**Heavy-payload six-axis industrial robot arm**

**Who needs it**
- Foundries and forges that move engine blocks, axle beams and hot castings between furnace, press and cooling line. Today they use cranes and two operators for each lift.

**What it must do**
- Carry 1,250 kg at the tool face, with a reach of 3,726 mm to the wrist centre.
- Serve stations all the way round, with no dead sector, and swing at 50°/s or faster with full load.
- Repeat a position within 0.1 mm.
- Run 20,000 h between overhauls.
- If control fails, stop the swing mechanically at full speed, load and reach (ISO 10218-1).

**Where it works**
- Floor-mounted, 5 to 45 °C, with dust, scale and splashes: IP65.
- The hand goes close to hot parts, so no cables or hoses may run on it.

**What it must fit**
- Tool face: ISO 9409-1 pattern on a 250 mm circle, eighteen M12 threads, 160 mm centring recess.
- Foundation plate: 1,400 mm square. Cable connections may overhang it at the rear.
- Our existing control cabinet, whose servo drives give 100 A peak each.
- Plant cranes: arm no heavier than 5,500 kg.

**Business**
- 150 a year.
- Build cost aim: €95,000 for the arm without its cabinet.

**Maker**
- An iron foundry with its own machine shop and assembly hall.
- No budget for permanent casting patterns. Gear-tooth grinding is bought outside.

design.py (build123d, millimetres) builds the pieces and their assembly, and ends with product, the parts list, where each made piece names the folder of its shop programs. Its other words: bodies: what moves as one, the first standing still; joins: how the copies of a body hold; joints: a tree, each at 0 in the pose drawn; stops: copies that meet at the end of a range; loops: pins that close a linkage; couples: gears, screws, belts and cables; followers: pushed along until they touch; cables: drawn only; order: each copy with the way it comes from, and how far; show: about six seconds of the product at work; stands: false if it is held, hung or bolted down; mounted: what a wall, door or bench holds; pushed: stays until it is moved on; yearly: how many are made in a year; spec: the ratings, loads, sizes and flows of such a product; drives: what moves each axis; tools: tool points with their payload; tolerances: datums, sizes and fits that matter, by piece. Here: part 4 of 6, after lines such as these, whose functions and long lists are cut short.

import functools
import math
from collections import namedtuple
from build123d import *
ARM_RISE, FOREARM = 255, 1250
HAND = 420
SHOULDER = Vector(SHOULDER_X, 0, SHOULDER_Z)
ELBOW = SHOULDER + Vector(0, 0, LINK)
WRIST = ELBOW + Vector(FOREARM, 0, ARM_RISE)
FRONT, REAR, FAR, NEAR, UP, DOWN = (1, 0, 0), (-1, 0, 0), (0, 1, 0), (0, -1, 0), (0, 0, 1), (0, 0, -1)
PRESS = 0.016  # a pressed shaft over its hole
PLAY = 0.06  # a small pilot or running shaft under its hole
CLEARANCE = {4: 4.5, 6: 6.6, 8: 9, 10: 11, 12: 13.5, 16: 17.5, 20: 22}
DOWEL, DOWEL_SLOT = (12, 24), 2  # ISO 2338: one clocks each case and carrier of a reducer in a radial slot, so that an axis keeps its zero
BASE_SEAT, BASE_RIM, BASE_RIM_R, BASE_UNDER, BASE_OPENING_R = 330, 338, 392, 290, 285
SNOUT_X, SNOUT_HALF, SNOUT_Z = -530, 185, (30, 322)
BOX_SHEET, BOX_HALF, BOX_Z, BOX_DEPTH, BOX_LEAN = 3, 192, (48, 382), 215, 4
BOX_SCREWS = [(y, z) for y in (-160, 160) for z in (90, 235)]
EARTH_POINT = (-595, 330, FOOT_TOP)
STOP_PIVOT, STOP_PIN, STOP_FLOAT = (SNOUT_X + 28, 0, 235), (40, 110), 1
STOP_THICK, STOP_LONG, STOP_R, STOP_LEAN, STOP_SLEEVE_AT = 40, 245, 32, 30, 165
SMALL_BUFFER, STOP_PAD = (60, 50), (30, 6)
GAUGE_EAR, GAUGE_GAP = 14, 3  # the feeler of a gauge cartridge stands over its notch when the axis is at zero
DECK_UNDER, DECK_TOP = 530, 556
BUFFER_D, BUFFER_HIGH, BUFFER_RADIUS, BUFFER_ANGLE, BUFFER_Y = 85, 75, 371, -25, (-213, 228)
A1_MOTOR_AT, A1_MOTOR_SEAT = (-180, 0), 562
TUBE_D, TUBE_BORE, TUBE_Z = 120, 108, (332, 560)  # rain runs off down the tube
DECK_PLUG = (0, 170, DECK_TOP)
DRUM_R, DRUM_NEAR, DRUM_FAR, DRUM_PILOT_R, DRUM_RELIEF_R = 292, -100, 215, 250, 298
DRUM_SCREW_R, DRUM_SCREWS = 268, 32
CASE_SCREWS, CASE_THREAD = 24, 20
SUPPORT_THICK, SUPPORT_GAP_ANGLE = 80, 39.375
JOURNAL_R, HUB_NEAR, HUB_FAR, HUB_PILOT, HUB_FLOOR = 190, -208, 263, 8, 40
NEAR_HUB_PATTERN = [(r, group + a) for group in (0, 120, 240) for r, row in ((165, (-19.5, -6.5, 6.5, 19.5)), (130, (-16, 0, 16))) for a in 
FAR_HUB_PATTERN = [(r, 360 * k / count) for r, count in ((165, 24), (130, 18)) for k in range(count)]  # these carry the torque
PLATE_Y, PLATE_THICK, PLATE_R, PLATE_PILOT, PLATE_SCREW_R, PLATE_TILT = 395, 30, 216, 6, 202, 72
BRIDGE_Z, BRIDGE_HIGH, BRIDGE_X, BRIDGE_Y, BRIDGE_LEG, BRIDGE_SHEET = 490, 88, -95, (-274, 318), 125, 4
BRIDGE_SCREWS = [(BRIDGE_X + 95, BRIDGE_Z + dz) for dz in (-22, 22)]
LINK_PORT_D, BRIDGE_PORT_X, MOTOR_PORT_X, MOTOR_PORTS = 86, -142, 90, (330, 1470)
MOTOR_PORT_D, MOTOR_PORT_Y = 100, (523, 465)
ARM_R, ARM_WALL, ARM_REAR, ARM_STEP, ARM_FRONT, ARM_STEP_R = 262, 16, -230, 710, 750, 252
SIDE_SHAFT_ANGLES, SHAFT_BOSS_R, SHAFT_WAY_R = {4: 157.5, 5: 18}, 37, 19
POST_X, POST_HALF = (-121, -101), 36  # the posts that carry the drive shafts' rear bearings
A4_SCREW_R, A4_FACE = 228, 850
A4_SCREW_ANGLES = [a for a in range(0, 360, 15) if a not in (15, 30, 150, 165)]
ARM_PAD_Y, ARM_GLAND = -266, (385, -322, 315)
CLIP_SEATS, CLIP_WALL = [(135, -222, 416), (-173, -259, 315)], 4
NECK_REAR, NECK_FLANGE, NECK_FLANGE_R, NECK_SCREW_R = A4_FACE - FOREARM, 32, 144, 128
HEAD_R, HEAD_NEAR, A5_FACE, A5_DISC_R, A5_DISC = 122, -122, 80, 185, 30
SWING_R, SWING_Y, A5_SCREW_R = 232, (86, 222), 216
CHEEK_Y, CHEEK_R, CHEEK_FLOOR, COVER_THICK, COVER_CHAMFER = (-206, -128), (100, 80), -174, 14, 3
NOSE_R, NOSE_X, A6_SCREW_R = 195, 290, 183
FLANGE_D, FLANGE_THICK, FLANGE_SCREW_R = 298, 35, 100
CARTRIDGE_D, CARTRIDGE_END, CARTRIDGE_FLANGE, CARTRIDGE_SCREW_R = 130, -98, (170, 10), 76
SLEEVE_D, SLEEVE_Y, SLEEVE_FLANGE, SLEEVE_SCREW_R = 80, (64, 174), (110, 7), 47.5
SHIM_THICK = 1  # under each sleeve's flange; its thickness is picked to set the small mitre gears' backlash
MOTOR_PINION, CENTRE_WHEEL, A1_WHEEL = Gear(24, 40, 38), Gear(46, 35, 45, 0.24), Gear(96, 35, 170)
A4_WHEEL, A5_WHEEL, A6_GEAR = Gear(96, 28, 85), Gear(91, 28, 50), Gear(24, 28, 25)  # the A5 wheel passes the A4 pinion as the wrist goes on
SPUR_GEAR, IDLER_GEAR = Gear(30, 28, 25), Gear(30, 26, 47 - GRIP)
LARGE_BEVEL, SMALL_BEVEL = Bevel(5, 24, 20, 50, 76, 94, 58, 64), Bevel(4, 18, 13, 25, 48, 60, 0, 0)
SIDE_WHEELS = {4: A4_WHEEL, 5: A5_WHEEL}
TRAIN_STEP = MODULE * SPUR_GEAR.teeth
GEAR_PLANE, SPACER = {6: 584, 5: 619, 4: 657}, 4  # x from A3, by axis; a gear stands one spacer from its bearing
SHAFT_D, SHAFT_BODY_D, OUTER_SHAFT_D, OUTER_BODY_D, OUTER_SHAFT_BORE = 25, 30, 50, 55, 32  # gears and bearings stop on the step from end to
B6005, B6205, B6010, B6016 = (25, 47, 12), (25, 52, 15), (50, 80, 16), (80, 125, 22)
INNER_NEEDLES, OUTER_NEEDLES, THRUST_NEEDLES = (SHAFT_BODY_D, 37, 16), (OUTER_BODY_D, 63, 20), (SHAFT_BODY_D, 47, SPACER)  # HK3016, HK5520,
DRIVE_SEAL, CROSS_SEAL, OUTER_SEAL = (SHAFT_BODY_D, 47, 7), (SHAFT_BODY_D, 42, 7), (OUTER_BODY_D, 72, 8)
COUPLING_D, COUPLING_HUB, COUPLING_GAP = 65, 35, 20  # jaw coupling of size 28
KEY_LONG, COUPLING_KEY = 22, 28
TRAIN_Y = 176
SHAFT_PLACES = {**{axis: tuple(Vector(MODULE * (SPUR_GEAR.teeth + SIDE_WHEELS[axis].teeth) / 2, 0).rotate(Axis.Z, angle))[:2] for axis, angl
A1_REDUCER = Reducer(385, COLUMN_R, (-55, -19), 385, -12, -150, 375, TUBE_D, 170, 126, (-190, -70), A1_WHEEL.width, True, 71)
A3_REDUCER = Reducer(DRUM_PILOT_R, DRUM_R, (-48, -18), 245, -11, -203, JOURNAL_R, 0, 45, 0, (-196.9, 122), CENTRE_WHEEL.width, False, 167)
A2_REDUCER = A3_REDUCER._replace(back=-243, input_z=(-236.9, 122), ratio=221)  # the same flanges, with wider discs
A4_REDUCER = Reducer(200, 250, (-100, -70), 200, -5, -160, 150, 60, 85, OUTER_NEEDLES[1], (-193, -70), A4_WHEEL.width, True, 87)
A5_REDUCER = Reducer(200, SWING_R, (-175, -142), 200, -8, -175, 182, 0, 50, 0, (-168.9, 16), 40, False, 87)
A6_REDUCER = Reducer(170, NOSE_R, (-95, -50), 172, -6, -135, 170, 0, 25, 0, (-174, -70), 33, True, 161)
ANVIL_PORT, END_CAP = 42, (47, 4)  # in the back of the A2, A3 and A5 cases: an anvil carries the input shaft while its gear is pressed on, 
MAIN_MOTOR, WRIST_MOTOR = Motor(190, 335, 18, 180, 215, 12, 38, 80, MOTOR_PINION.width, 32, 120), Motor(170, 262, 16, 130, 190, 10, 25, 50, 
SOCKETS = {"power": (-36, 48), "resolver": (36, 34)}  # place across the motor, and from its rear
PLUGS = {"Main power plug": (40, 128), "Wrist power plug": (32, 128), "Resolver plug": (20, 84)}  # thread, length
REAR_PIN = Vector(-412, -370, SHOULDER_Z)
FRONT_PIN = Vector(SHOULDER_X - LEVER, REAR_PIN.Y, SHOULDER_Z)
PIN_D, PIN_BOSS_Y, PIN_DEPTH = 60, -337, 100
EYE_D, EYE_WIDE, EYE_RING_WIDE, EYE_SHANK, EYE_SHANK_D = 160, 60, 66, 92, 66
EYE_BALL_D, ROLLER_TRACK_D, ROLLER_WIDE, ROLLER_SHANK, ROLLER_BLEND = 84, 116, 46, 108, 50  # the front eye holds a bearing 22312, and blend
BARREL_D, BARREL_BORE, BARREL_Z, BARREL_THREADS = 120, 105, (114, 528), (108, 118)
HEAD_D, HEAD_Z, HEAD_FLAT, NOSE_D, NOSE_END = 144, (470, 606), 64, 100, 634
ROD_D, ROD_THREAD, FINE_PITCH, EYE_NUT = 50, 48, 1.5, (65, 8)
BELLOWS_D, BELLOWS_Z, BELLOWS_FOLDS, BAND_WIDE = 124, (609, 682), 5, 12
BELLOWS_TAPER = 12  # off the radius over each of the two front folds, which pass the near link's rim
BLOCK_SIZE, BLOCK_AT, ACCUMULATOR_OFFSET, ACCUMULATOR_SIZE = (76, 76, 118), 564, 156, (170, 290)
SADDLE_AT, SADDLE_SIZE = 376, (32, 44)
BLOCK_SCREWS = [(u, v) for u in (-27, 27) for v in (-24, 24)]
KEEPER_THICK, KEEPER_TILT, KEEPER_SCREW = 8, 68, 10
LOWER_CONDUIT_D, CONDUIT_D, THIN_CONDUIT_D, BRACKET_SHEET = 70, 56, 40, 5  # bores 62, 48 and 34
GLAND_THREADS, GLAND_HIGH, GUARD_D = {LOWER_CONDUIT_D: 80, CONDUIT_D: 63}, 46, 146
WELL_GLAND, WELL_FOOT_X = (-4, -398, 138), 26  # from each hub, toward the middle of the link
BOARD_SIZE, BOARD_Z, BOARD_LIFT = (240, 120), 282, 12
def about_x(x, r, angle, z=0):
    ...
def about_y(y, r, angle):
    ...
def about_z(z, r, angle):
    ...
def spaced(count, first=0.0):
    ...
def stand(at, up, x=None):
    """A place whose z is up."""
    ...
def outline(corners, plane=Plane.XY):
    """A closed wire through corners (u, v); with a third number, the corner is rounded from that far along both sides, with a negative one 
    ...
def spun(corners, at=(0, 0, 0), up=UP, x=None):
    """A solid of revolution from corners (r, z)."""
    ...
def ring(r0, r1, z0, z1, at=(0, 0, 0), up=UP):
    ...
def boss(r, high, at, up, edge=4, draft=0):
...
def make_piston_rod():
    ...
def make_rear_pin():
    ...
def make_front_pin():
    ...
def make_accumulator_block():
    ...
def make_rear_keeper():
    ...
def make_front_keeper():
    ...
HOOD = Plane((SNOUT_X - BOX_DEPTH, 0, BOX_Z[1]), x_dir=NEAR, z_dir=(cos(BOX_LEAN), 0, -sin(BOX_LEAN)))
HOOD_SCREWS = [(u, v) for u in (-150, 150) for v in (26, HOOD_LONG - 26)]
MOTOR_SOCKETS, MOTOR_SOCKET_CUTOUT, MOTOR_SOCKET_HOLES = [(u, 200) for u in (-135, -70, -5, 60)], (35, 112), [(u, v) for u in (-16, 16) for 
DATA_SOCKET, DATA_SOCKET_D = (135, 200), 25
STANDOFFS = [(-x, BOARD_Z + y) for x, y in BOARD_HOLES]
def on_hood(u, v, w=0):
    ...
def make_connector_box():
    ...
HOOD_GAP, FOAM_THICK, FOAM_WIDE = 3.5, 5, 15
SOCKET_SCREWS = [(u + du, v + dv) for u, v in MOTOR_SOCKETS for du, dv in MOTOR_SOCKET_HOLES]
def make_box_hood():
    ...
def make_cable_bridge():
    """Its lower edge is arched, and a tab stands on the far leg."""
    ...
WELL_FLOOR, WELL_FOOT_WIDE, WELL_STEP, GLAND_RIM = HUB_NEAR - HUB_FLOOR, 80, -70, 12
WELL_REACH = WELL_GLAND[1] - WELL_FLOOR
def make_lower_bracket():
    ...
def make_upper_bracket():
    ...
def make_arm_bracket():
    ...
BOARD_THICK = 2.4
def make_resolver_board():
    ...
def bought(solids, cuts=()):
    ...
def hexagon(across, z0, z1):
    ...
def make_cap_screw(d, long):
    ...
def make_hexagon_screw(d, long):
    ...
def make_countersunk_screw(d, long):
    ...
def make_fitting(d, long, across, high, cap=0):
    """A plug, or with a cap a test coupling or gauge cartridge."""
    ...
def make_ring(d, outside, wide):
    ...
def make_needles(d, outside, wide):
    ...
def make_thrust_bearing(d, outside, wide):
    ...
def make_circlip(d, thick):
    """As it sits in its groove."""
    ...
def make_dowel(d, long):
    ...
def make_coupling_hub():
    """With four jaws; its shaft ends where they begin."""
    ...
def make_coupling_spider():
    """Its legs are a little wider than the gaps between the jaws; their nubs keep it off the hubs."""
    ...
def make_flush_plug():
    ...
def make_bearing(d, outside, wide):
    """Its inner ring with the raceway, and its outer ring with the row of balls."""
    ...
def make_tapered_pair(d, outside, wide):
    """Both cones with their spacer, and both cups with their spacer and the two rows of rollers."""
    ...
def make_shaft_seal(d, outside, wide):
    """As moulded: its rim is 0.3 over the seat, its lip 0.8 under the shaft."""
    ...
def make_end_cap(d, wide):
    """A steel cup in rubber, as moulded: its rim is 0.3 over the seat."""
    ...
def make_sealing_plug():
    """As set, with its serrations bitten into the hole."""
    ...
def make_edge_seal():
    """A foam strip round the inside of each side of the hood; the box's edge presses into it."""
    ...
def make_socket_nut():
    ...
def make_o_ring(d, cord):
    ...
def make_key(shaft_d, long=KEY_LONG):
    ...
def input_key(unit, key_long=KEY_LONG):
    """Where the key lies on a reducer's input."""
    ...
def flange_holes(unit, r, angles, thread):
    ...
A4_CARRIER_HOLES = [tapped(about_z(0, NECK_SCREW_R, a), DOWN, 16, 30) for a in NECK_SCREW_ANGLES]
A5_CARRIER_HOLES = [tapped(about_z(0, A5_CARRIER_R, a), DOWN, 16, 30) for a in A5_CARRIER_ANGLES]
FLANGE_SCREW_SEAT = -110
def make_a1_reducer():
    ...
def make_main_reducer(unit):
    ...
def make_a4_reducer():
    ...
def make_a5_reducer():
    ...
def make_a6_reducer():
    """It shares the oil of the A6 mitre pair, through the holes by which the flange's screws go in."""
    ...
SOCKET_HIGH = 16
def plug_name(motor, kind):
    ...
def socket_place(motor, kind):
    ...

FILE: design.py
def make_motor(motor):
    """Housing with stator, brake and resolver; rotor with its keyed shaft."""
    half, corner = motor.side / 2, (motor.circle / 2 - 0.9 * motor.screw) * math.sqrt(2) - motor.side / 2
    octagon = lambda h, c, z: Face(outline([(sx * u, sy * v, 4) for sx, sy, pairs in ((1, 1, ((h, c), (c, h))), (-1, 1, ((c, h), (h, c))), (-1, -1, ((h, c), (c, h))), (1, -1, ((c, h), (h, c)))) for u, v in pairs], Plane.XY.offset(z)))
    end, bell = -motor.length, motor.length * 0.3
    housing = [Solid.extrude(Face(outline(oblong(-half, half, -half, half, 20))), Vector(0, 0, -motor.flange)), Solid.extrude(octagon(half, corner, end + 8), Vector(0, 0, motor.length - 10)),
               Solid.extrude(octagon(half - 14, corner - 8, end), Vector(0, 0, 9)), boss(motor.pilot / 2 - PLAY / 2, 4, (0, 0, 0), UP, 1),
               *[socket_place(motor, kind) * ring(0, PLUGS[plug_name(motor, kind)][0] / 2, -4, SOCKET_HIGH) for kind in SOCKETS]]
    core, shaft, shoulder = motor.rotor_d / 2, motor.shaft_d / 2 + 3, motor.shaft_long - motor.seat
    steps = lambda gap: [(0, end + 20 - gap), (26 + gap, end + 20 - gap), (26 + gap, end + 40 + gap), (shaft + gap, end + 40 + gap), (shaft + gap, end + 54 - gap), (core + gap, end + 54 - gap), (core + gap, end + 66 + gap),
                         (shaft + gap, end + 66 + gap), (shaft + gap, end + bell - gap), (core + gap, end + bell - gap), (core + gap, -36 + gap), (shaft + gap, -36 + gap)]
    stator = bought(housing, [spun([*steps(0.08), (shaft + 0.08, 5), (0, 5)]), *[ring(0, CLEARANCE[motor.screw] / 2, -motor.flange - 1, 1, p) for p in motor_screws(motor)]])
    seat = plain(motor.shaft_d + PRESS, shoulder, motor.shaft_long)
    rotor = bought([spun([*steps(0), (shaft, shoulder), (seat[1][0], shoulder), *seat[2:], (0, motor.shaft_long)]), Pos(0, 0, shoulder + motor.seat / 2) * key_shape(motor.shaft_d, motor.key)])
    return stator, rotor


PLUG_RISE = 2.3 * SOCKET_HIGH


def make_plug(d, long):
    """A right-angle circular plug; its cable leaves along x."""
    r = d / 2 + 5
    barrel = spun([(0, -r), (r, -r, 6), (r, long - 22), (r - 3, long - 20), (r - 3, long, 2), (0, long)], (0, 0, PLUG_RISE), FRONT, UP)
    return bought([barrel, ring(0, r - 1, 2, PLUG_RISE)], [ring(0, d / 2, 0, SOCKET_HIGH)])


def rod_end(ball_d, ball_wide, thread_hole, extra=(), cuts=()):
    """Housing, and inner ring, of a rod end; the pin lies along z."""
    def ball(bore_r, gap, wide, neck, half):
        with BuildPart() as part:
            Sphere(ball_d / 2 + gap)
            Cylinder(ball_d, wide, mode=Mode.INTERSECT)
            Cylinder(neck, 2 * half)
            if bore_r:
                Cylinder(bore_r, 2 * half, mode=Mode.SUBTRACT)
        return part.part

    end = thread_hole.at.X
    body = spun([(0, -EYE_WIDE / 2), (EYE_D / 2, -EYE_WIDE / 2, 4), (EYE_D / 2, EYE_WIDE / 2, 4), (0, EYE_WIDE / 2)], x=REAR)
    neck = ring(0, EYE_SHANK_D / 2, 50, end, (0, 0, 0), FRONT) & box(0, end, -EYE_D, EYE_D, 1 - EYE_WIDE / 2, EYE_WIDE / 2 - 1)
    housing = bought([body, neck, *extra], [ball(0, 0.04, ball_wide + 6, 38, 45), ring(0, ROD_THREAD / 2, end - thread_hole.threaded, end + 1, (0, 0, 0), FRONT), *cuts])
    return housing, ball(PIN_D / 2, 0, ball_wide, 35.5, EYE_RING_WIDE / 2)


def make_rod_eye():
    return rod_end(EYE_BALL_D, EYE_WIDE, EYE_THREAD)


def make_roller_eye():
    """The bearing's outer ring and seals go with the housing, its rollers and two spacers with the inner ring."""
    root, half = about_z(0, EYE_D / 2 - 1, ROLLER_BLEND), EYE_WIDE / 2 - 4
    corners = [(root.X, root.Y), (root.X, -root.Y), (ROLLER_SHANK - 6, -EYE_SHANK_D / 2 - 1), (ROLLER_SHANK - 6, EYE_SHANK_D / 2 + 1)]
    blend = Solid.extrude(Face(outline(corners, Plane.XY.offset(-half))), Vector(0, 0, 2 * half))
    return rod_end(ROLLER_TRACK_D, ROLLER_WIDE, ROLLER_THREAD, [blend], holes([EYE_NIPPLE]))


def make_eye_nut():
    outside, thick = EYE_NUT
    return bought(ring(ROD_THREAD / 2, outside / 2, 0, thick), [Rot(0, 0, a) * box(outside / 2 - 2.5, outside, -3.5, 3.5, -1, thick + 1) for a in spaced(6)])


def make_saddle():
    """As moulded: the accumulator squeezes it by 0.4."""
    (wide, long), r = SADDLE_SIZE, ACCUMULATOR_SIZE[0] / 2
    return bought(box(BARREL_D / 2 - 10, ACCUMULATOR_OFFSET - r + 10, -wide / 2, wide / 2, -long / 2, long / 2), [ring(0, BARREL_D / 2, -long, long), ring(0, r - 0.4, -long, long, (ACCUMULATOR_OFFSET, 0, 0))])


def make_lip_seal(groove, on_d):
    """A seal ring in its groove, as moulded: its lip stands 14 % of its section into the face that it slides on."""
    floor, z0, z1 = groove
    r0, deep, half = floor / 2, (on_d - floor) / 2, (z1 - z0) / 2 - 0.4
    return bought(spun([(r0, -half), (r0 + 0.75 * deep, -half), (r0 + 1.14 * deep, 0), (r0 + 0.75 * deep, half), (r0, half)]))


def make_guide_tape(groove, on_d):
    floor, z0, z1 = groove
    return bought(ring(*sorted((floor / 2, on_d / 2 + math.copysign(PLAY / 2, floor - on_d))), (z0 - z1) / 2 + 0.1, (z1 - z0) / 2 - 0.1))


def make_bellows():
    """Drawn shut, as with the links upright; its front cuff draws it out with the rod"""
    (z0, z1), cuff, wall = BELLOWS_Z, NOSE_D / 2 - 0.3, 2
    start, pitch = NOSE_END - 6, (z1 - 6 - NOSE_END + 6) / BELLOWS_FOLDS
    folds = [(r, BELLOWS_TAPER * max(0, k + share + 2 - BELLOWS_FOLDS), start + pitch * (k + share)) for k in range(BELLOWS_FOLDS) for r, share in ((cuff + wall + 1, 0), (BELLOWS_D / 2, 0.5))]
    outside = [(cuff + wall, z0), (cuff + wall, start - 1), *[(r - less, z) for r, less, z in folds], (ROD_D / 2 + wall, z1 - 4), (ROD_D / 2 + wall, z1)]
    inside = [(cuff, z0), (cuff, start - 1), *[(max(cuff, r - 4) - less, z) for r, less, z in folds], (ROD_D / 2, z1 - 6), (ROD_D / 2, z1)]
    return bought(spun([*outside, *inside[::-1]]))


def make_accumulator():
    def shell(wall):
        r = ACCUMULATOR_SIZE[0] / 2 - wall
        can = Solid.make_cylinder(r, ACCUMULATOR_SIZE[1] - 10 - 2 * wall, Plane.XY.offset(10 + wall))
        return can.fillet(r - 10, can.edges().filter_by(GeomType.CIRCLE))

    return bought([shell(0), ring(0, 13.5, -16, 1), hexagon(41, 0, 18)], [shell(9), ring(0, 5, -17, 30)])


def make_gauge():
    return bought([make_fitting(14, 11, 19, 8), boss(26, 24, (0, 0, 8), UP, 3)])


def make_buffer(d, high, stud=12, long=17):
    return bought([boss(d / 2, high, (0, 0, 0), UP, d / 20), ring(0, stud / 2, -long, 1)])


def make_gauge_cartridge():
    return bought([make_fitting(12, GAUGE_EAR, 19, 6, 10), ring(0, 1.5, -GAUGE_EAR - GAUGE_GAP + 1, 0)])


def make_gland(conduit_d):
    r = GLAND_THREADS[conduit_d] / 2
    return bought([boss(r + 9, GLAND_HIGH, (0, 0, 0), UP, 6), ring(0, r, -15, 1)], [ring(0, conduit_d / 2 + 0.5, -16, GLAND_HIGH + 1)])


def make_lock_nut(d):
    return bought(hexagon(d + 7, 0, 8), [ring(0, d / 2, -1, 9)])


def make_wear_guard(conduit_d):
    """A split ball that is clamped into the ribs of the conduit and keeps it off the casting."""
    with BuildPart() as guard:
        Sphere(GUARD_D / 2)
        Cylinder(conduit_d / 2, GUARD_D, mode=Mode.SUBTRACT)
    return guard.part


def make_tube_liner():
    """A sleeve with a rounded lip, over which the cables leave the tube."""
    r = TUBE_BORE / 2
    return bought(spun([(r - 2, -40), (r + PRESS, -40, -0.5), (r + PRESS, -2), (r + 2, 0), (r + 6, 0), (r + 6, 6, 2), (r - 2, 6, 5)]))


def make_motor_socket():
    w, h = MOTOR_SOCKET_CUTOUT
    return bought([box(-21.5, 21.5, -70, 70, 0, 4), box(-20, 20, -58, 58, 3, 30), box(1 - w / 2, w / 2 - 1, 1 - h / 2, h / 2 - 1, -22, 1)], [box(-16, 16, -54, 54, 14, 31), *[ring(0, CLEARANCE[4] / 2, -1, 5, (u, v, 0)) for u, v in MOTOR_SOCKET_HOLES]])


def make_data_socket():
    return bought([boss(16, 24, (0, 0, 0), UP, 1), ring(0, DATA_SOCKET_D / 2, -18, 1)], [ring(0, 10, 10, 25)])


def make_clinch_nut():
    return bought(spun([(3, -0.9), (4.35, -0.9), (4.35, 0), (5.5, 0), (5.5, 4), (3, 4)]))


def make_standoff():
    return bought(ring(2, 3.55, 0, BOARD_LIFT))


def make_grommet():
    r = MOTOR_PORT_D / 2
    return bought(spun([(r - 3, -15, -1), (r + 0.5, -15, -1), (r + 0.5, 15, -1), (r - 3, 15, -1)]))


def make_conduit_clip(conduit_d):
    r = conduit_d / 2 + CLIP_WALL
    return bought([ring(0, r - 0.5, -13, 13, (0, 0, r), FRONT), box(-13, 13, -12, 12, 0, 8), ring(0, 4, -9, 1)], [ring(0, conduit_d / 2, -14, 14, (0, 0, r), FRONT)])


# ================================================================ where every copy stands
def each(frame, bores, lift=0.0):
    """Screws in these holes of a piece, their heads at the mouths, or lifted off them by what they clamp."""
    return [frame * stand(b.at - b.way * lift, -b.way) for b in bores]


def through(frame, bores, thick):
    """Screws that enter these holes from their far ends."""
    return [frame * stand(b.at + b.way * thick, b.way) for b in bores]


def threaded(bores, thread):
    return [b for b in bores if b.thread == thread]


def along(frame, *heights):
    return [frame * Pos(0, 0, z) for z in heights]


def joined(lists):
    return [item for items in lists for item in items]


def rings(bearing, places):
    return {f"{bearing} inner ring": places, f"{bearing} outer ring": places}


def reducers(name, places, inputs=None):
    return {f"{name} reducer case": places, f"{name} reducer carrier": places, f"{name} reducer input": inputs or places}


AT_BASE, AT_SHOULDER, AT_ELBOW, AT_ARM, AT_WRIST = Location(), Pos(SHOULDER), Pos(ELBOW), Pos(ELBOW + ARM_AXIS), Pos(WRIST)
DRUMS = (AT_SHOULDER, AT_ELBOW)
HALF_PITCH = {gear: 180 / gear.teeth for gear in (MOTOR_PINION, SPUR_GEAR, A6_GEAR, LARGE_BEVEL, SMALL_BEVEL)}

# A1
AT_A1 = stand((0, 0, BASE_SEAT), DOWN, FRONT)
AT_A1_MOTOR = stand((*A1_MOTOR_AT, A1_MOTOR_SEAT), DOWN, FAR)
AT_A1_ROTOR = stand((*A1_MOTOR_AT, A1_MOTOR_SEAT), DOWN, about_z(0, 1, HALF_PITCH[MOTOR_PINION]))

# A2 and A3: two motors drive each reducer's centre wheel
MAIN_REDUCERS = [drum * stand((0, HUB_FAR, 0), FAR, FRONT) for drum in DRUMS]
MAIN_INPUTS = [drum * stand((0, HUB_FAR, 0), FAR, about_y(0, 1, PLATE_TILT)) for drum in DRUMS]
PLATES = [drum * stand((0, PLATE_Y, 0), FAR, about_y(0, 1, PLATE_TILT)) for drum in DRUMS]
MAIN_MOTORS = [AT_A1_MOTOR, *[plate * stand(at, DOWN, FAR) for plate in PLATES for at in PLATE_MOTORS]]
MAIN_ROTORS = [AT_A1_ROTOR, *[plate * stand(at, DOWN, about_z(0, 1, HALF_PITCH[MOTOR_PINION])) for plate in PLATES for at in PLATE_MOTORS]]
SUPPORTS = [drum * stand((0, DRUM_NEAR, 0), NEAR, about_y(0, 1, turn)) for drum, turn in zip(DRUMS, (SHOULDER_TURN, ELBOW_TURN))]
OUTER_CLAMPS = joined(along(support, CUP_SEAT_END - NIP - OUTER_CLAMP.thick) for support in SUPPORTS)
SUPPORT_HUBS = [drum * stand((0, HUB_NEAR, 0), NEAR, FRONT) for drum in DRUMS]

# Wrist drives: each pinion is turned to mesh with its wheel
WRIST_AXES = (4, 5, 6)
PINION_TURN = {**{axis: 180 + angle + HALF_PITCH[SPUR_GEAR] + angle * SIDE_WHEELS[axis].teeth / SPUR_GEAR.teeth % (2 * HALF_PITCH[SPUR_GEAR]) for axis, angle in SIDE_SHAFT_ANGLES.items()}, 6: 270 + HALF_PITCH[A6_GEAR]}

WRIST_MOTORS = [AT_ELBOW * stand(WRIST_MOTOR_AT[axis], FRONT, DOWN) for axis in WRIST_AXES]
DRIVE_LINES = {axis: AT_ARM * stand((0, *SHAFT_PLACES[axis]), FRONT, about_x(0, 1, PINION_TURN[axis])) for axis in WRIST_AXES}
DRIVE_SHAFTS = {axis: line * Pos(0, 0, DRIVE_SHAFT_FROM) for axis, line in DRIVE_LINES.items()}
ARM_LINE = AT_ARM * stand((0, 0, 0), FRONT, FAR)
AT_A4, AT_CARTRIDGE, AT_A6 = along(ARM_LINE, A4_FACE, A4_FACE, FOREARM + HAND - FLANGE_THICK)
AT_OUTER_SHAFT, AT_INNER_SHAFT = along(ARM_LINE, GEAR_PLANE[5], GEAR_PLANE[6])
AT_A5 = AT_WRIST * stand((0, A5_FACE, 0), NEAR, FRONT)
A5_INPUT_WAY = about_y(0, 1, 180 + HALF_PITCH[LARGE_BEVEL])
CROSS_LINES = [AT_WRIST * stand((x, 0, 0), NEAR, about_y(0, 1, HALF_PITCH[SMALL_BEVEL])) for x in (0, 2 * TRAIN_STEP)]
IDLER_LINE = AT_WRIST * stand((TRAIN_STEP, 0, 0), NEAR, about_y(0, 1, 3 * HALF_PITCH[SPUR_GEAR] - HALF_PITCH[SMALL_BEVEL]))
COLLARS = [AT_ARM, AT_ARM * Rot(180, 0, 0)]
SLEEVE_BEARINGS = (SLEEVE_Y[0], SLEEVE_Y[1] - B6005[2])
SLEEVES = [AT_WRIST * stand((x, -SLEEVE_Y[0], 0), NEAR, FRONT) for x in (0, 2 * TRAIN_STEP)]
AT_A5_INPUT, AT_A6_GEAR = AT_WRIST * stand((0, A5_FACE, 0), NEAR, A5_INPUT_WAY), ARM_LINE * Pos(0, 0, FOREARM + 2 * TRAIN_STEP)
SPACER_RING, WIDE_SPACER_RING = (25.1, 31, SPACER), (50.1, 58, WIDE_SPACER)  # ground to thickness; behind a mitre gear they set its cone distance
A5_SEAL, TUBE_SEAL = (SLEEVE_D, 100, 10), (TUBE_D, 140, 12)

# Counterbalancer
AT_BALANCER = stand(REAR_PIN, FRONT, UP)
BLOCKS = [AT_BALANCER * stand((side * HEAD_FLAT, 0, BLOCK_AT), (side, 0, 0), UP) for side in (1, -1)]
EYES = [stand(REAR_PIN, FAR, FRONT), stand(FRONT_PIN, FAR, REAR)]
KEEPERS = [stand((pin.X, y, pin.Z), NEAR, about_y(0, 1, KEEPER_TILT)) for pin, y in ((REAR_PIN, PIN_BOSS_Y - EYE_RING_WIDE), (FRONT_PIN, KEEPER_Y))]
BLOCK_FITTINGS = joined(each(block, BLOCK_PORTS, FITTING_SEAL[2]) for block in BLOCKS)

# Connector box and cable holders
HOOD_OUTSIDE = [stand(on_hood(u, v, -BOX_SHEET), -HOOD.z_dir, HOOD.x_dir) for u, v in (*MOTOR_SOCKETS, DATA_SOCKET)]
BOX_WALL = SNOUT_X - BOX_SHEET
AT_BOARD = stand((SNOUT_X - BOARD_LIFT, 0, BOARD_Z), REAR, NEAR)
WELLS = [(drum * Pos(0, WELL_FLOOR, 0), way) for drum, way in zip(DRUMS, (1, -1))]
GLANDS = [*[well * stand((WELL_GLAND[0], WELL_REACH, way * WELL_GLAND[2]), (0, 0, way)) for well, way in WELLS], AT_ELBOW * stand(ARM_GLAND, REAR)]
GUARDS = [AT_SHOULDER * stand((-4, -426, -12), (-0.15, 0.45, 0.88)), AT_ELBOW * Pos(*WELL_GLAND[:2], 0)]
AT_PORT_CLAMP = stand(PORT_CLAMP.at, UP, COLUMN_PORT[1])
CLIPS = [AT_ELBOW * stand(seat, NEAR, about_y(0, 1, lean)) for seat, lean in zip(CLIP_SEATS, (-8, 42))]
MOTORS = [*[(MAIN_MOTOR, place) for place in MAIN_MOTORS], *[(WRIST_MOTOR, place) for place in WRIST_MOTORS]]

# The clamping holes that lead into a gear room are plugged
SEALED = {"Rotating column-1": each(AT_BASE, DECK_CLAMPS), **{f"Support hub-{k + 1}": each(hub, SUPPORT_HUB_CLAMPS) for k, hub in enumerate(SUPPORT_HUBS)},
          "Arm housing-1": each(AT_ELBOW, ARM_REAR_CLAMPS, -14) + each(AT_ELBOW, BULKHEAD_CLAMPS), "Swing housing-1": each(AT_WRIST, SWING_CLAMPS)}
DOWELS = {"Base-1": each(AT_BASE, BASE_DOWELS), "Rotating column-1": each(AT_BASE, COLUMN_DOWELS), "Far link-1": each(AT_SHOULDER, FAR_LINK_DOWELS), "Arm housing-1": each(AT_ELBOW, ARM_DOWELS),
          "Wrist body-1": each(AT_WRIST, WRIST_BODY_DOWELS), "Swing housing-1": each(AT_WRIST, SWING_DOWELS), "Tool flange-1": each(AT_A6, FLANGE_DOWELS)}

PLACES = {
    "Base": [AT_BASE], "Rotating column": [AT_BASE], "Near link": [AT_SHOULDER], "Far link": [AT_SHOULDER], "Arm housing": [AT_ELBOW], "Collar half": COLLARS,
    "Wrist body": [AT_WRIST], "Swing housing": [AT_WRIST], "Gear cover": [AT_WRIST], "Tool flange": [AT_A6],
    "Dowel": [pin * Pos(0, 0, -DOWEL[1] / 2) for pin in joined(DOWELS.values())],
    "Support flange": SUPPORTS, "Support hub": SUPPORT_HUBS, "Motor plate": PLATES,
    **rings("Support bearing", joined(along(support, BEARING_FROM) for support in SUPPORTS)),
    "Outer clamp ring": OUTER_CLAMPS, "Inner clamp ring": joined(along(hub, HUB_END - NIP - INNER_CLAMP.thick) for hub in SUPPORT_HUBS), "Inner support seal": OUTER_CLAMPS,
    "Support seal": joined(along(support, SUPPORT_THICK - SUPPORT_SEAL[2]) for support in SUPPORTS),
    **reducers("A1", [AT_A1]), **reducers("A2", MAIN_REDUCERS[:1], MAIN_INPUTS[:1]), **reducers("A3", MAIN_REDUCERS[1:], MAIN_INPUTS[1:]), **reducers("A4", [AT_A4]), **reducers("A6", [AT_A6]),
    **reducers("A5", [AT_A5], [AT_A5_INPUT]),
    "End cap": [place * Pos(0, 0, unit.back) for place, unit in zip((*MAIN_REDUCERS, AT_A5), (A2_REDUCER, A3_REDUCER, A5_REDUCER))],
    "Main motor stator": MAIN_MOTORS, "Main motor rotor": MAIN_ROTORS, "Wrist motor stator": WRIST_MOTORS,
    "Wrist motor rotor": joined(along(line, ARM_REAR) for line in DRIVE_LINES.values()),
    **{name: [place * socket_place(motor, kind) for motor, place in MOTORS for kind in SOCKETS if plug_name(motor, kind) == name] for name in PLUGS},
    "Motor pinion": joined(along(rotor, MAIN_MOTOR.shaft_long - MOTOR_PINION.width) for rotor in MAIN_ROTORS),
    "A1 wheel": along(AT_A1, A1_REDUCER.input_z[0]),
    "Centre wheel": joined(along(shaft, A3_REDUCER.input_z[1] - CENTRE_WHEEL.width) for shaft in MAIN_INPUTS),
    "Cable tube": [Pos(0, 0, TUBE_Z[0])], "Tube seal": [Pos(0, 0, DECK_TOP - TUBE_SEAL[2])],
    "Coupling hub": [hub for line in DRIVE_LINES.values() for hub in (line * Pos(0, 0, DRIVE_SHAFT_FROM - COUPLING_GAP - COUPLING_HUB), line * stand((0, 0, DRIVE_SHAFT_FROM + COUPLING_HUB), DOWN, FRONT))],
    "Coupling spider": joined(along(line, DRIVE_SHAFT_FROM - COUPLING_GAP) for line in DRIVE_LINES.values()),
    **{f"A{axis} drive shaft": [shaft] for axis, shaft in DRIVE_SHAFTS.items()},
    **rings("Drive shaft bearing", joined(along(line, BEARING_FACE[axis] - B6205[2]) for axis, line in DRIVE_LINES.items())),
    **rings("Rear shaft bearing", joined(along(line, POST_X[0]) for line in DRIVE_LINES.values())),
    "Drive shaft seal": joined(along(line, BEARING_FACE[axis] - B6205[2] - DRIVE_SEAL[2] - 2) for axis, line in DRIVE_LINES.items()),
    "Spur gear": [*along(DRIVE_LINES[4], GEAR_PLANE[4]), *along(DRIVE_LINES[5], GEAR_PLANE[5]), *joined(along(line, TRAIN_Y) for line in CROSS_LINES)],
    "A6 gear": joined(along(line, GEAR_PLANE[6]) for line in (DRIVE_LINES[6], ARM_LINE)),
    "A4 wheel": along(ARM_LINE, GEAR_PLANE[4]), "A5 wheel": [AT_OUTER_SHAFT],
    "Outer wrist shaft": [AT_OUTER_SHAFT], "Inner wrist shaft": [AT_INNER_SHAFT], "Shaft cartridge": [AT_CARTRIDGE],
    "Inner needle bearing": along(AT_OUTER_SHAFT, 1, OUTER_LONG - NEEDLE_LONG - 1), "Thrust bearing": along(AT_OUTER_SHAFT, -SPACER, OUTER_LONG), "Outer needle bearing": along(AT_A4, A4_REDUCER.input_z[0]),
    "Thrust ring": along(AT_OUTER_SHAFT, -SPACER - THRUST_RING[2], OUTER_LONG + SPACER),
    **rings("Outer shaft bearing", along(AT_CARTRIDGE, CARTRIDGE_SEAT)), "Circlip": along(AT_CARTRIDGE, CIRCLIP_GROOVE[1]), "Outer shaft seal": along(AT_CARTRIDGE, -CARTRIDGE_FLANGE[1]),
    "Large mitre gear": [AT_WRIST * stand((0, 0, 0), REAR, FAR), AT_WRIST * stand((0, 0, 0), FAR, A5_INPUT_WAY)],
    "Small mitre gear": [AT_WRIST * stand((0, 0, 0), REAR, FAR), *CROSS_LINES, AT_A6_GEAR],
    "Bearing sleeve": SLEEVES, "Sleeve shim": joined(along(sleeve, SLEEVE_NECK - SHIM_THICK) for sleeve in SLEEVES), "Cross shaft seal": joined(along(sleeve, B6005[2] + 2) for sleeve in SLEEVES),
    "Cross shaft": joined(along(line, CROSS_FROM) for line in CROSS_LINES),
    **rings("Train bearing", [*joined(along(line, *SLEEVE_BEARINGS) for line in CROSS_LINES), *along(IDLER_LINE, TRAIN_Y + 1, TRAIN_Y + 1 + B6005[2])]),
    "Idler pin": along(IDLER_LINE, -CHEEK_FLOOR - IDLER_PIN_IN), "Idler gear": along(IDLER_LINE, TRAIN_Y + 1),
    **rings("A5 support bearing", along(CROSS_LINES[0], -HEAD_NEAR - B6016[2])), "A5 seal": along(CROSS_LINES[0], -HEAD_NEAR - B6016[2] - 12),
    "Key": [*joined(along(DRIVE_SHAFTS[axis], drive_shaft_sizes(axis)[1][1]) for axis in WRIST_AXES), *along(AT_INNER_SHAFT, *INNER_KEYS), *joined(along(line * Pos(0, 0, CROSS_FROM), *CROSS_KEYS) for line in CROSS_LINES),
            *along(AT_A6, input_key(A6_REDUCER))],
    "Long key": joined(along(DRIVE_SHAFTS[axis], drive_shaft_sizes(axis)[1][0]) for axis in WRIST_AXES), "Wide key": along(AT_OUTER_SHAFT, *OUTER_KEYS) + along(AT_A5_INPUT, input_key(A5_REDUCER)),
    "Spacer ring": [*joined(along(line, SMALL_BEVEL.end) for line in (*CROSS_LINES, AT_A6_GEAR)), *joined(along(line, BEARING_FACE[axis], POST_X[0] - SPACER) for axis, line in DRIVE_LINES.items())],
    "Wide spacer ring": [*along(AT_CARTRIDGE, CARTRIDGE_SEAT + B6010[2]), *along(AT_A5_INPUT, A5_REDUCER.input_z[1] - A5_REDUCER.seat)],
    # counterbalancer
    **{name: [AT_BALANCER] for name in ("Barrel plug", "Barrel", "Cylinder head", "Piston", "Piston rod")},
    "Accumulator block": BLOCKS, "Accumulator": joined(each(block, [ACCUMULATOR_PORT], VESSEL_SEAL[2]) for block in BLOCKS), "Rod eye": EYES[:1], "Rod eye ring": EYES[:1], "Roller eye": EYES[1:], "Roller eye ring": EYES[1:],
    "Eye nut": [eye * stand((end, 0, 0), FRONT, UP) for eye, end in zip(EYES, EYE_SHANKS)], "Saddle": [AT_BALANCER * Pos(0, 0, SADDLE_AT) * Rot(0, 0, a) for a in spaced(2)],
    **{name: joined(each(block, ports) for block in BLOCKS) for name, ports in (("Fitting seal", BLOCK_PORTS), ("Vessel seal", [ACCUMULATOR_PORT]))},
    "Rear pin": KEEPERS[:1], "Front pin": KEEPERS[1:], "Rear keeper": KEEPERS[:1], "Front keeper": KEEPERS[1:],
    "Test coupling": BLOCK_FITTINGS[:2] + BLOCK_FITTINGS[5:], "Pressure gauge": BLOCK_FITTINGS[2:3], "Bursting disc": BLOCK_FITTINGS[3:4], "Block plug": BLOCK_FITTINGS[4:5],
    "Breather": each(AT_BALANCER, [BREATHER]), "Grease nipple": joined([each(EYES[1], [EYE_NIPPLE]), *[each(support, [GREASE_WAY]) for support in SUPPORTS]]),
    "Bellows": [AT_BALANCER], "Bellows band": along(AT_BALANCER, BELLOWS_Z[0] + 2),
    **{name: along(AT_BALANCER, *[(z0 + z1) / 2 for _, z0, z1 in grooves])
       for name, grooves in (("Piston seal", [PISTON_GROOVE]), ("Rod seal", [ROD_GROOVE]), ("Wiper", [WIPER_GROOVE]), ("Piston guide", PISTON_TAPES), ("Rod guide", ROD_TAPES), ("Barrel seal", [HEAD_GROOVE]), ("Stem seal", [STEM_GROOVE]))},
    "Port seal": joined(along(block, 1) for block in BLOCKS),
    # fittings
    "Buffer": [stand(seat, BUFFER_WAY) for seat in BUFFER_SEATS], "Small buffer": each(AT_BASE, [REAR_BUFFER]) + each(AT_ELBOW, ELBOW_BUFFERS), "Stop pad": each(AT_WRIST, WRIST_PADS),
    "Stop lever": [stand(STOP_PIVOT, FRONT, about_x(0, 1, 90 - STOP_LEAN))], "Stop pin": [stand(STOP_PIN_HOLE.at, FRONT)], "Crush sleeve": each(AT_BASE, CRUSH_SEATS),
    "Gauge cartridge": [place for frame, gauges in ((AT_BASE, [A1_GAUGE]), (AT_SHOULDER, LINK_GAUGES), (AT_WRIST, [A4_GAUGE, A5_GAUGE])) for place in each(frame, map(gauge_hole, gauges))],
    "Oil plug": [stand(*BASE_PLUG), stand(*DRUM_PLUG), AT_WRIST * stand(NECK_PLUG, NEAR), stand(DECK_PLUG, UP), *joined(each(plate, PLATE_PLUGS) for plate in PLATES), *each(AT_ELBOW, ARM_PLUGS)],
    "Flush plug": each(AT_WRIST, SWING_PLUGS), "Sealing plug": joined(SEALED.values()), "Link plug": [AT_SHOULDER * stand(LINK_PLUG, NEAR)],
    "Connector box": [AT_BASE], "Box hood": [AT_BASE], "Resolver board": [AT_BOARD], "Motor socket": HOOD_OUTSIDE[:-1], "Data socket": HOOD_OUTSIDE[-1:],
    "Data socket nut": along(HOOD_OUTSIDE[-1], -BOX_SHEET - 8), "Socket nut": [stand(on_hood(u, v), HOOD.z_dir) for u, v in SOCKET_SCREWS],
    "Edge seal": [Pos(0, y, 0) for y in (-BOX_HALF - HOOD_GAP, BOX_HALF + HOOD_GAP - FOAM_THICK)],
    "Standoff": [stand((SNOUT_X, y, z), REAR) for y, z in STANDOFFS], "Clinch nut": [stand(on_hood(u, v, BOX_SHEET), HOOD.z_dir) for u, v in HOOD_SCREWS],
    "Cable bridge": [AT_SHOULDER], "Lower bracket": [WELLS[0][0]], "Upper bracket": [WELLS[1][0]], "Arm bracket": [AT_ELBOW],
    "Lower gland": GLANDS[:1], "Conduit gland": GLANDS[1:], "Lower gland nut": along(GLANDS[0], -BRACKET_SHEET - 8), "Gland nut": joined(along(gland, -BRACKET_SHEET - 8) for gland in GLANDS[1:]),
    "Lower wear guard": GUARDS[:1], "Upper wear guard": GUARDS[1:], "Conduit clip": CLIPS, "Port clamp": [AT_PORT_CLAMP], "Tube liner": [Pos(0, 0, TUBE_Z[1])],
    "Grommet": [AT_SHOULDER * stand((MOTOR_PORT_X, y, z), FAR) for y, z in zip(MOTOR_PORT_Y, MOTOR_PORTS)],
    # screws
    "A1 case screw": each(AT_BASE, threaded(COLUMN_HOLES, 16)[:len(A1_SCREW_ANGLES)], 36),
    "A1 carrier screw": [stand(p, DOWN) for p in A1_CARRIER_SCREWS],
    "Reducer screw": joined(through(reducer, flange_holes(A3_REDUCER, DRUM_SCREW_R, CASE_ANGLES, CASE_THREAD), 30) for reducer in MAIN_REDUCERS),
    "Support screw": joined(each(support, SUPPORT_FLANGE_HOLES) for support in SUPPORTS),
    "Hub screw": through(AT_SHOULDER, hub_holes(FAR_HUB_PATTERN, HUB_FAR, FAR) + hub_holes(NEAR_HUB_PATTERN, HUB_NEAR, NEAR), HUB_FLOOR),
    "Plate screw": joined(each(plate, threaded(PLATE_HOLES, 0)) for plate in PLATES),
    "Main motor screw": [place * stand(p - Vector(0, 0, MAIN_MOTOR.flange), DOWN) for place in MAIN_MOTORS for p in motor_screws(MAIN_MOTOR)],
    "Wrist motor screw": [place * stand(p - Vector(0, 0, WRIST_MOTOR.flange), DOWN) for place in WRIST_MOTORS for p in motor_screws(WRIST_MOTOR)],
    "A4 case screw": through(AT_A4, flange_holes(A4_REDUCER, A4_SCREW_R, A4_SCREW_ANGLES, 16), 30),
    "Neck screw": each(AT_A4, A4_CARRIER_HOLES, NECK_FLANGE),
    "Collar screw": joined(each(collar, COLLAR_HOLES[-1:]) for collar in COLLARS),
    "Collar tie": joined(through(collar, COLLAR_HOLES[:1], 22) for collar in COLLARS),
    "Cartridge screw": each(AT_CARTRIDGE, CARTRIDGE_HOLES),
    "A5 carrier screw": each(AT_A5, A5_CARRIER_HOLES, A5_DISC),
    "A5 case screw": each(AT_A5, flange_holes(A5_REDUCER, A5_SCREW_R, A5_SCREW_ANGLES, 12)),
    "A6 case screw": through(AT_A6, flange_holes(A6_REDUCER, A6_SCREW_R, A6_SCREW_ANGLES, 10), 45),
    "Flange screw": [AT_A6 * stand(about_z(FLANGE_SCREW_SEAT, FLANGE_SCREW_R, a), DOWN) for a in FLANGE_SCREW_ANGLES],

    "Cover screw": each(AT_WRIST, GEAR_COVER_HOLES, -COVER_DIMPLE), "Sleeve screw": joined(each(sleeve, threaded(SLEEVE_HOLES, 0)) for sleeve in SLEEVES),
    "Outer clamp screw": joined(each(support, OUTER_CLAMP_HOLES, OUTER_CLAMP.thick + NIP) for support in SUPPORTS),
    "Inner clamp screw": joined(each(hub, INNER_CLAMP_HOLES, INNER_CLAMP.thick + NIP) for hub in SUPPORT_HUBS),
    "Crush sleeve screw": each(AT_BASE, CRUSH_SEATS, CRUSH_SCREW_SEAT),
    "Block screw": joined(each(block, BLOCK_HOLES[:len(BLOCK_SCREWS)]) for block in BLOCKS),
    "Keeper screw": [keeper * Pos(x, 0, KEEPER_THICK) for keeper, row in zip(KEEPERS, (KEEPER_PLACES[1:3], KEEPER_PLACES)) for x in row],
    "Box screw": [stand((BOX_WALL, y, z), REAR) for y, z in BOX_SCREWS],
    "Hood screw": [stand(on_hood(u, v, -BOX_SHEET), -HOOD.z_dir) for u, v in HOOD_SCREWS],
    "Socket screw": [stand(on_hood(u, v, -BOX_SHEET - 4), -HOOD.z_dir) for u, v in SOCKET_SCREWS],
    "Earth screw": [stand(EARTH_POINT, UP)],
    "Board screw": [stand((SNOUT_X - BOARD_LIFT - BOARD_THICK, y, z), REAR) for y, z in STANDOFFS],
    "Bridge screw, thread lock": [AT_SHOULDER * stand((x, y + way * BRIDGE_SHEET, z), (0, way, 0)) for y, way in zip(BRIDGE_Y, (1, -1)) for x, z in BRIDGE_SCREWS],
    "Bracket screw, thread lock": [*[well * stand((x, -BRACKET_SHEET, way * z), NEAR) for well, way in WELLS for x, z in BRACKET_SCREWS],
                                   *[AT_ELBOW * stand((x, ARM_PAD_Y - BRACKET_SHEET, z), NEAR) for x, z in ARM_BRACKET_SCREWS]],
}
CAP_SCREWS = {"A1 case screw": (16, 60), "A1 carrier screw": (20, 70), "Reducer screw": (CASE_THREAD, 60), "Support screw": (CASE_THREAD, 110), "Hub screw": (20, 70), "Plate screw": (8, 45), "Main motor screw": (12, 45),
              "Wrist motor screw": (10, 35), "A4 case screw": (16, 60), "Neck screw": (16, 60), "Collar screw": (16, 60), "Collar tie": (8, 40), "Cartridge screw": (6, 20), "A5 carrier screw": (16, 55),
              "A5 case screw": (12, 55), "A6 case screw": (10, 60), "Flange screw": (16, 130), "Outer clamp screw": (OUTER_CLAMP.screw, 45), "Inner clamp screw": (INNER_CLAMP.screw, 40), "Crush sleeve screw": (8, 90),
              "Block screw": (8, 130), "Box screw": (8, 16), "Hood screw": (6, 12), "Socket screw": (4, 14), "Board screw": (4, 8),
              "Bridge screw, thread lock": (8, 16), "Bracket screw, thread lock": (8, 16)}


def placed(name, shape=None):
    shape = shape or make_cap_screw(*CAP_SCREWS[name])
    return [place * shape for place in PLACES[name]]


if __name__ == "__main__":
    a1_reducer, a2_reducer, a3_reducer = make_a1_reducer(), make_main_reducer(A2_REDUCER), make_main_reducer(A3_REDUCER)
    a4_reducer, a5_reducer, a6_reducer = make_a4_reducer(), make_a5_reducer(), make_a6_reducer()
    main_motor, wrist_motor, rod_eye, roller_eye = make_motor(MAIN_MOTOR), make_motor(WRIST_MOTOR), make_rod_eye(), make_roller_eye()
    assembly = Compound(children=[
        *placed("Base", make_base()),  # Base
        *placed("Rotating column", make_rotating_column()),  # Rotating column
        *placed("Near link", make_near_link()),  # Near link
        *placed("Far link", make_far_link()),  # Far link
        *placed("Arm housing", make_arm_housing()),  # Arm housing
        *placed("Collar half", make_collar_half()),  # Collar half
        *placed("Wrist body", make_wrist_body()),  # Wrist body
        *placed("Swing housing", make_swing_housing()),  # Swing housing
        *placed("Gear cover", make_gear_cover()),  # Gear cover
        *placed("Tool flange", make_tool_flange()),  # Tool flange
        *placed("Support flange", make_support_flange()),  # Support flange
        *placed("Support hub", make_support_hub()),  # Support hub
        *placed("Outer clamp ring", make_outer_clamp_ring()),  # Outer clamp ring
        *placed("Inner clamp ring", make_inner_clamp_ring()),  # Inner clamp ring
        *placed("Motor plate", make_motor_plate()),  # Motor plate
        *placed("Motor pinion", make_motor_pinion()),  # Motor pinion
        *placed("Centre wheel", make_centre_wheel()),  # Centre wheel
        *placed("A1 wheel", make_a1_wheel()),  # A1 wheel
        *placed("A4 wheel", make_a4_wheel()),  # A4 wheel
        *placed("A5 wheel", make_a5_wheel()),  # A5 wheel
        *placed("A6 gear", make_a6_gear()),  # A6 gear
        *placed("Spur gear", make_spur_gear()),  # Spur gear
        *placed("Idler gear", make_idler_gear()),  # Idler gear
        *placed("Large mitre gear", make_large_mitre_gear()),  # Large mitre gear
        *placed("Small mitre gear", make_small_mitre_gear()),  # Small mitre gear
        *placed("A4 drive shaft", make_a4_drive_shaft()),  # A4 drive shaft
        *placed("A5 drive shaft", make_a5_drive_shaft()),  # A5 drive shaft
        *placed("A6 drive shaft", make_a6_drive_shaft()),  # A6 drive shaft
        *placed("Inner wrist shaft", make_inner_wrist_shaft()),  # Inner wrist shaft
        *placed("Outer wrist shaft", make_outer_wrist_shaft()),  # Outer wrist shaft
        *placed("Cross shaft", make_cross_shaft()),  # Cross shaft
        *placed("Idler pin", make_idler_pin()),  # Idler pin
        *placed("Bearing sleeve", make_bearing_sleeve()),  # Bearing sleeve
        *placed("Sleeve shim", make_sleeve_shim()),  # Sleeve shim
        *placed("Shaft cartridge", make_shaft_cartridge()),  # Shaft cartridge
        *placed("Cable tube", make_cable_tube()),  # Cable tube
        *placed("Barrel plug", make_barrel_plug()),  # Barrel plug
        *placed("Barrel", make_barrel()),  # Barrel
        *placed("Cylinder head", make_cylinder_head()),  # Cylinder head
        *placed("Piston", make_piston()),  # Piston
        *placed("Piston rod", make_piston_rod()),  # Piston rod
        *placed("Rear pin", make_rear_pin()),  # Rear pin
        *placed("Front pin", make_front_pin()),  # Front pin
        *placed("Accumulator block", make_accumulator_block()),  # Accumulator block
        *placed("Rear keeper", make_rear_keeper()),  # Rear keeper
        *placed("Front keeper", make_front_keeper()),  # Front keeper
        *placed("Stop lever", make_stop_lever()),  # Stop lever
        *placed("Crush sleeve", make_crush_sleeve()),  # Crush sleeve
        *placed("Connector box", make_connector_box()),  # Connector box
        *placed("Box hood", make_box_hood()),  # Box hood
        *placed("Cable bridge", make_cable_bridge()),  # Cable bridge
        *placed("Lower bracket", make_lower_bracket()),  # Lower bracket
        *placed("Upper bracket", make_upper_bracket()),  # Upper bracket
        *placed("Arm bracket", make_arm_bracket()),  # Arm bracket
        *placed("Resolver board", make_resolver_board()),  # Resolver board
        *placed("A1 reducer case", a1_reducer[0]),  # A1 reducer case
        *placed("A1 reducer carrier", a1_reducer[1]),  # A1 reducer carrier
        *placed("A1 reducer input", a1_reducer[2]),  # A1 reducer input
        *placed("A2 reducer case", a2_reducer[0]),  # A2 reducer case
        *placed("A2 reducer carrier", a2_reducer[1]),  # A2 reducer carrier
        *placed("A2 reducer input", a2_reducer[2]),  # A2 reducer input
        *placed("A3 reducer case", a3_reducer[0]),  # A3 reducer case
        *placed("A3 reducer carrier", a3_reducer[1]),  # A3 reducer carrier
        *placed("A3 reducer input", a3_reducer[2]),  # A3 reducer input
        *placed("A4 reducer case", a4_reducer[0]),  # A4 reducer case
        *placed("A4 reducer carrier", a4_reducer[1]),  # A4 reducer carrier
        *placed("A4 reducer input", a4_reducer[2]),  # A4 reducer input
        *placed("A5 reducer case", a5_reducer[0]),  # A5 reducer case
        *placed("A5 reducer carrier", a5_reducer[1]),  # A5 reducer carrier
        *placed("A5 reducer input", a5_reducer[2]),  # A5 reducer input
        *placed("A6 reducer case", a6_reducer[0]),  # A6 reducer case
        *placed("A6 reducer carrier", a6_reducer[1]),  # A6 reducer carrier
        *placed("A6 reducer input", a6_reducer[2]),  # A6 reducer input
        *placed("Main motor stator", main_motor[0]),  # Main motor stator
        *placed("Main motor rotor", main_motor[1]),  # Main motor rotor
        *placed("Wrist motor stator", wrist_motor[0]),  # Wrist motor stator
        *placed("Wrist motor rotor", wrist_motor[1]),  # Wrist motor rotor
        *placed("Support bearing inner ring", make_tapered_pair(*SUPPORT_BEARING)[0]),  # Support bearing inner ring
        *placed("Support bearing outer ring", make_tapered_pair(*SUPPORT_BEARING)[1]),  # Support bearing outer ring
        *placed("Drive shaft bearing inner ring", make_bearing(*B6205)[0]),  # Drive shaft bearing inner ring
        *placed("Drive shaft bearing outer ring", make_bearing(*B6205)[1]),  # Drive shaft bearing outer ring
        *placed("Rear shaft bearing inner ring", make_bearing(*B6005)[0]),  # Rear shaft bearing inner ring
        *placed("Rear shaft bearing outer ring", make_bearing(*B6005)[1]),  # Rear shaft bearing outer ring
        *placed("Outer shaft bearing inner ring", make_bearing(*B6010)[0]),  # Outer shaft bearing inner ring
        *placed("Outer shaft bearing outer ring", make_bearing(*B6010)[1]),  # Outer shaft bearing outer ring
        *placed("Train bearing inner ring", make_bearing(*B6005)[0]),  # Train bearing inner ring
        *placed("Train bearing outer ring", make_bearing(*B6005)[1]),  # Train bearing outer ring
        *placed("A5 support bearing inner ring", make_bearing(*B6016)[0]),  # A5 support bearing inner ring
        *placed("A5 support bearing outer ring", make_bearing(*B6016)[1]),  # A5 support bearing outer ring
        *placed("Inner needle bearing", make_needles(*INNER_NEEDLES)),  # Inner needle bearing
        *placed("Outer needle bearing", make_needles(*OUTER_NEEDLES)),  # Outer needle bearing
        *placed("Thrust bearing", make_thrust_bearing(*THRUST_NEEDLES)),  # Thrust bearing
        *placed("Circlip", make_circlip(*CIRCLIP)),  # Circlip
        *placed("Coupling hub", make_coupling_hub()),  # Coupling hub
        *placed("Coupling spider", make_coupling_spider()),  # Coupling spider
        *placed("Dowel", make_dowel(*DOWEL)),  # Dowel
        *placed("Support seal", make_shaft_seal(*SUPPORT_SEAL)),  # Support seal
        *placed("Inner support seal", make_shaft_seal(*INNER_SEAL)),  # Inner support seal
        *placed("Tube seal", make_shaft_seal(*TUBE_SEAL)),  # Tube seal
        *placed("A5 seal", make_shaft_seal(*A5_SEAL)),  # A5 seal
        *placed("Drive shaft seal", make_shaft_seal(*DRIVE_SEAL)),  # Drive shaft seal
        *placed("Outer shaft seal", make_shaft_seal(*OUTER_SEAL)),  # Outer shaft seal
        *placed("Cross shaft seal", make_shaft_seal(*CROSS_SEAL)),  # Cross shaft seal
        *placed("Piston seal", make_lip_seal(PISTON_GROOVE, BARREL_BORE)),  # Piston seal
        *placed("Rod seal", make_lip_seal(ROD_GROOVE, ROD_D - PLAY)),  # Rod seal
        *placed("Wiper", make_lip_seal(WIPER_GROOVE, ROD_D - PLAY)),  # Wiper
        *placed("Piston guide", make_guide_tape(PISTON_TAPES[0], BARREL_BORE)),  # Piston guide
        *placed("Rod guide", make_guide_tape(ROD_TAPES[0], ROD_D - PLAY)),  # Rod guide
        *placed("Bellows", make_bellows()),  # Bellows
        *placed("Bellows band", make_ring(NOSE_D + 3, NOSE_D + 4.6, BAND_WIDE)),  # Bellows band
        *placed("Port seal", make_o_ring(*PORT_RING)),  # Port seal
        *placed("Barrel seal", make_o_ring(*BARREL_RING)),  # Barrel seal
        *placed("Stem seal", make_o_ring(*STEM_RING)),  # Stem seal
        *placed("Edge seal", make_edge_seal()),  # Edge seal
        *placed("End cap", make_end_cap(*END_CAP)),  # End cap
        *placed("Sealing plug", make_sealing_plug()),  # Sealing plug
        *placed("Spacer ring", make_ring(*SPACER_RING)),  # Spacer ring
        *placed("Wide spacer ring", make_ring(*WIDE_SPACER_RING)),  # Wide spacer ring
        *placed("Thrust ring", make_ring(*THRUST_RING)),  # Thrust ring
        *placed("Long key", make_key(SHAFT_D, COUPLING_KEY)),  # Long key
        *placed("Key", make_key(SHAFT_D)),  # Key
        *placed("Wide key", make_key(OUTER_SHAFT_D)),  # Wide key
        *placed("Main power plug", make_plug(*PLUGS["Main power plug"])),  # Main power plug
        *placed("Wrist power plug", make_plug(*PLUGS["Wrist power plug"])),  # Wrist power plug
        *placed("Resolver plug", make_plug(*PLUGS["Resolver plug"])),  # Resolver plug
        *placed("Rod eye", rod_eye[0]),  # Rod eye
        *placed("Rod eye ring", rod_eye[1]),  # Rod eye ring
        *placed("Roller eye", roller_eye[0]),  # Roller eye
        *placed("Roller eye ring", roller_eye[1]),  # Roller eye ring
        *placed("Accumulator", make_accumulator()),  # Accumulator
        *placed("Eye nut", make_eye_nut()),  # Eye nut
        *placed("Saddle", make_saddle()),  # Saddle
        *placed("Fitting seal", make_ring(*FITTING_SEAL)),  # Fitting seal
        *placed("Vessel seal", make_ring(*VESSEL_SEAL)),  # Vessel seal
        *placed("Test coupling", make_fitting(14, 11, 19, 10, 30)),  # Test coupling
        *placed("Pressure gauge", make_gauge()),  # Pressure gauge
        *placed("Block plug", make_fitting(14, 11, 19, 6)),  # Block plug
        *placed("Bursting disc", make_fitting(14, 11, 19, 10, 6)),  # Bursting disc
        *placed("Breather", make_fitting(8, 6, 17, 8, 26)),  # Breather
        *placed("Grease nipple", make_fitting(8, 6, 10, 4, 7)),  # Grease nipple
        *placed("Link plug", make_fitting(14, 11, 19, 6)),  # Link plug
        *placed("Oil plug", make_fitting(20, 14, 27, 9)),  # Oil plug
        *placed("Flush plug", make_flush_plug()),  # Flush plug
        *placed("Gauge cartridge", make_gauge_cartridge()),  # Gauge cartridge
        *placed("Buffer", make_buffer(BUFFER_D, BUFFER_HIGH)),  # Buffer
        *placed("Small buffer", make_buffer(*SMALL_BUFFER)),  # Small buffer
        *placed("Stop pad", make_buffer(*STOP_PAD, 8, 9)),  # Stop pad
        *placed("Stop pin", make_dowel(*STOP_PIN)),  # Stop pin
        *placed("Motor socket", make_motor_socket()),  # Motor socket
        *placed("Data socket", make_data_socket()),  # Data socket
        *placed("Data socket nut", make_lock_nut(DATA_SOCKET_D)),  # Data socket nut
        *placed("Socket nut", make_socket_nut()),  # Socket nut
        *placed("Standoff", make_standoff()),  # Standoff
        *placed("Clinch nut", make_clinch_nut()),  # Clinch nut
        *placed("Lower gland", make_gland(LOWER_CONDUIT_D)),  # Lower gland
        *placed("Conduit gland", make_gland(CONDUIT_D)),  # Conduit gland
        *placed("Lower gland nut", make_lock_nut(GLAND_THREADS[LOWER_CONDUIT_D])),  # Lower gland nut
        *placed("Gland nut", make_lock_nut(GLAND_THREADS[CONDUIT_D])),  # Gland nut
        *placed("Lower wear guard", make_wear_guard(LOWER_CONDUIT_D)),  # Lower wear guard
        *placed("Upper wear guard", make_wear_guard(CONDUIT_D)),  # Upper wear guard
        *placed("Conduit clip", make_conduit_clip(THIN_CONDUIT_D)),  # Conduit clip
        *placed("Port clamp", make_conduit_clip(LOWER_CONDUIT_D)),  # Port clamp
        *placed("Tube liner", make_tube_liner()),  # Tube liner
        *placed("Grommet", make_grommet()),  # Grommet
        *placed("Cover screw", make_countersunk_screw(6, 25)),  # Cover screw
        *placed("Sleeve screw", make_countersunk_screw(6, 20)),  # Sleeve screw
        *placed("Keeper screw", make_hexagon_screw(KEEPER_SCREW, 25)),  # Keeper screw
        *placed("Earth screw", make_hexagon_screw(8, 12)),  # Earth screw
        *placed("A1 case screw"),  # A1 case screw
        *placed("A1 carrier screw"),  # A1 carrier screw
        *placed("Reducer screw"),  # Reducer screw
        *placed("Support screw"),  # Support screw
        *placed("Outer clamp screw"),  # Outer clamp screw
        *placed("Inner clamp screw"),  # Inner clamp screw
        *placed("Hub screw"),  # Hub screw
        *placed("Plate screw"),  # Plate screw
        *placed("Main motor screw"),  # Main motor screw
        *placed("Wrist motor screw"),  # Wrist motor screw
        *placed("A4 case screw"),  # A4 case screw
        *placed("Neck screw"),  # Neck screw
        *placed("Collar screw"),  # Collar screw
        *placed("Collar tie"),  # Collar tie
        *placed("Cartridge screw"),  # Cartridge screw
        *placed("A5 carrier screw"),  # A5 carrier screw
        *placed("A5 case screw"),  # A5 case screw
        *placed("A6 case screw"),  # A6 case screw
        *placed("Flange screw"),  # Flange screw
        *placed("Crush sleeve screw"),  # Crush sleeve screw
        *placed("Block screw"),  # Block screw
        *placed("Box screw"),  # Box screw
        *placed("Hood screw"),  # Hood screw
        *placed("Socket screw"),  # Socket screw
        *placed("Board screw"),  # Board screw
        *placed("Bridge screw, thread lock"),  # Bridge screw, thread lock
        *placed("Bracket screw, thread lock"),  # Bracket screw, thread lock
    ])


# ================================================================ the product
def copies(*names):
    return [f"{name}-{k + 1}" for name in names for k in range(len(PLACES[name]))]


def share(k, of, *names):
    """Of each name, the k-th of so many equal shares of its copies, counted from 1."""
    return [copy for name in names for size in [len(PLACES[name]) // of] for copy in copies(name)[(k - 1) * size:k * size]]


def numbered(name, *numbers):
    return [f"{name}-{k}" for k in numbers]


def held(name, table, holders):
    owners = [holder for holder, places in table.items() for _ in places]
    return [copy for copy, owner in zip(copies(name), owners) if owner in holders]


def plugs_in(*holders):
    return held("Sealing plug", SEALED, holders)


def dowels_in(*holders):
    return held("Dowel", DOWELS, holders)


def made(names, material, finish, **more):
    return {name: {"folder": name.lower().replace(" ", "_"), "material": material, "finish": finish, **more} for name in names}


def unit(name, parts, finish, **more):
    """The parts of one bought unit, each with its grams and threads."""
    return {part: {"bought": name, "material": "steel", "finish": finish, "grams": grams, **({"threads": listed} if listed else {}), **more} for part, (grams, listed) in parts.items()}
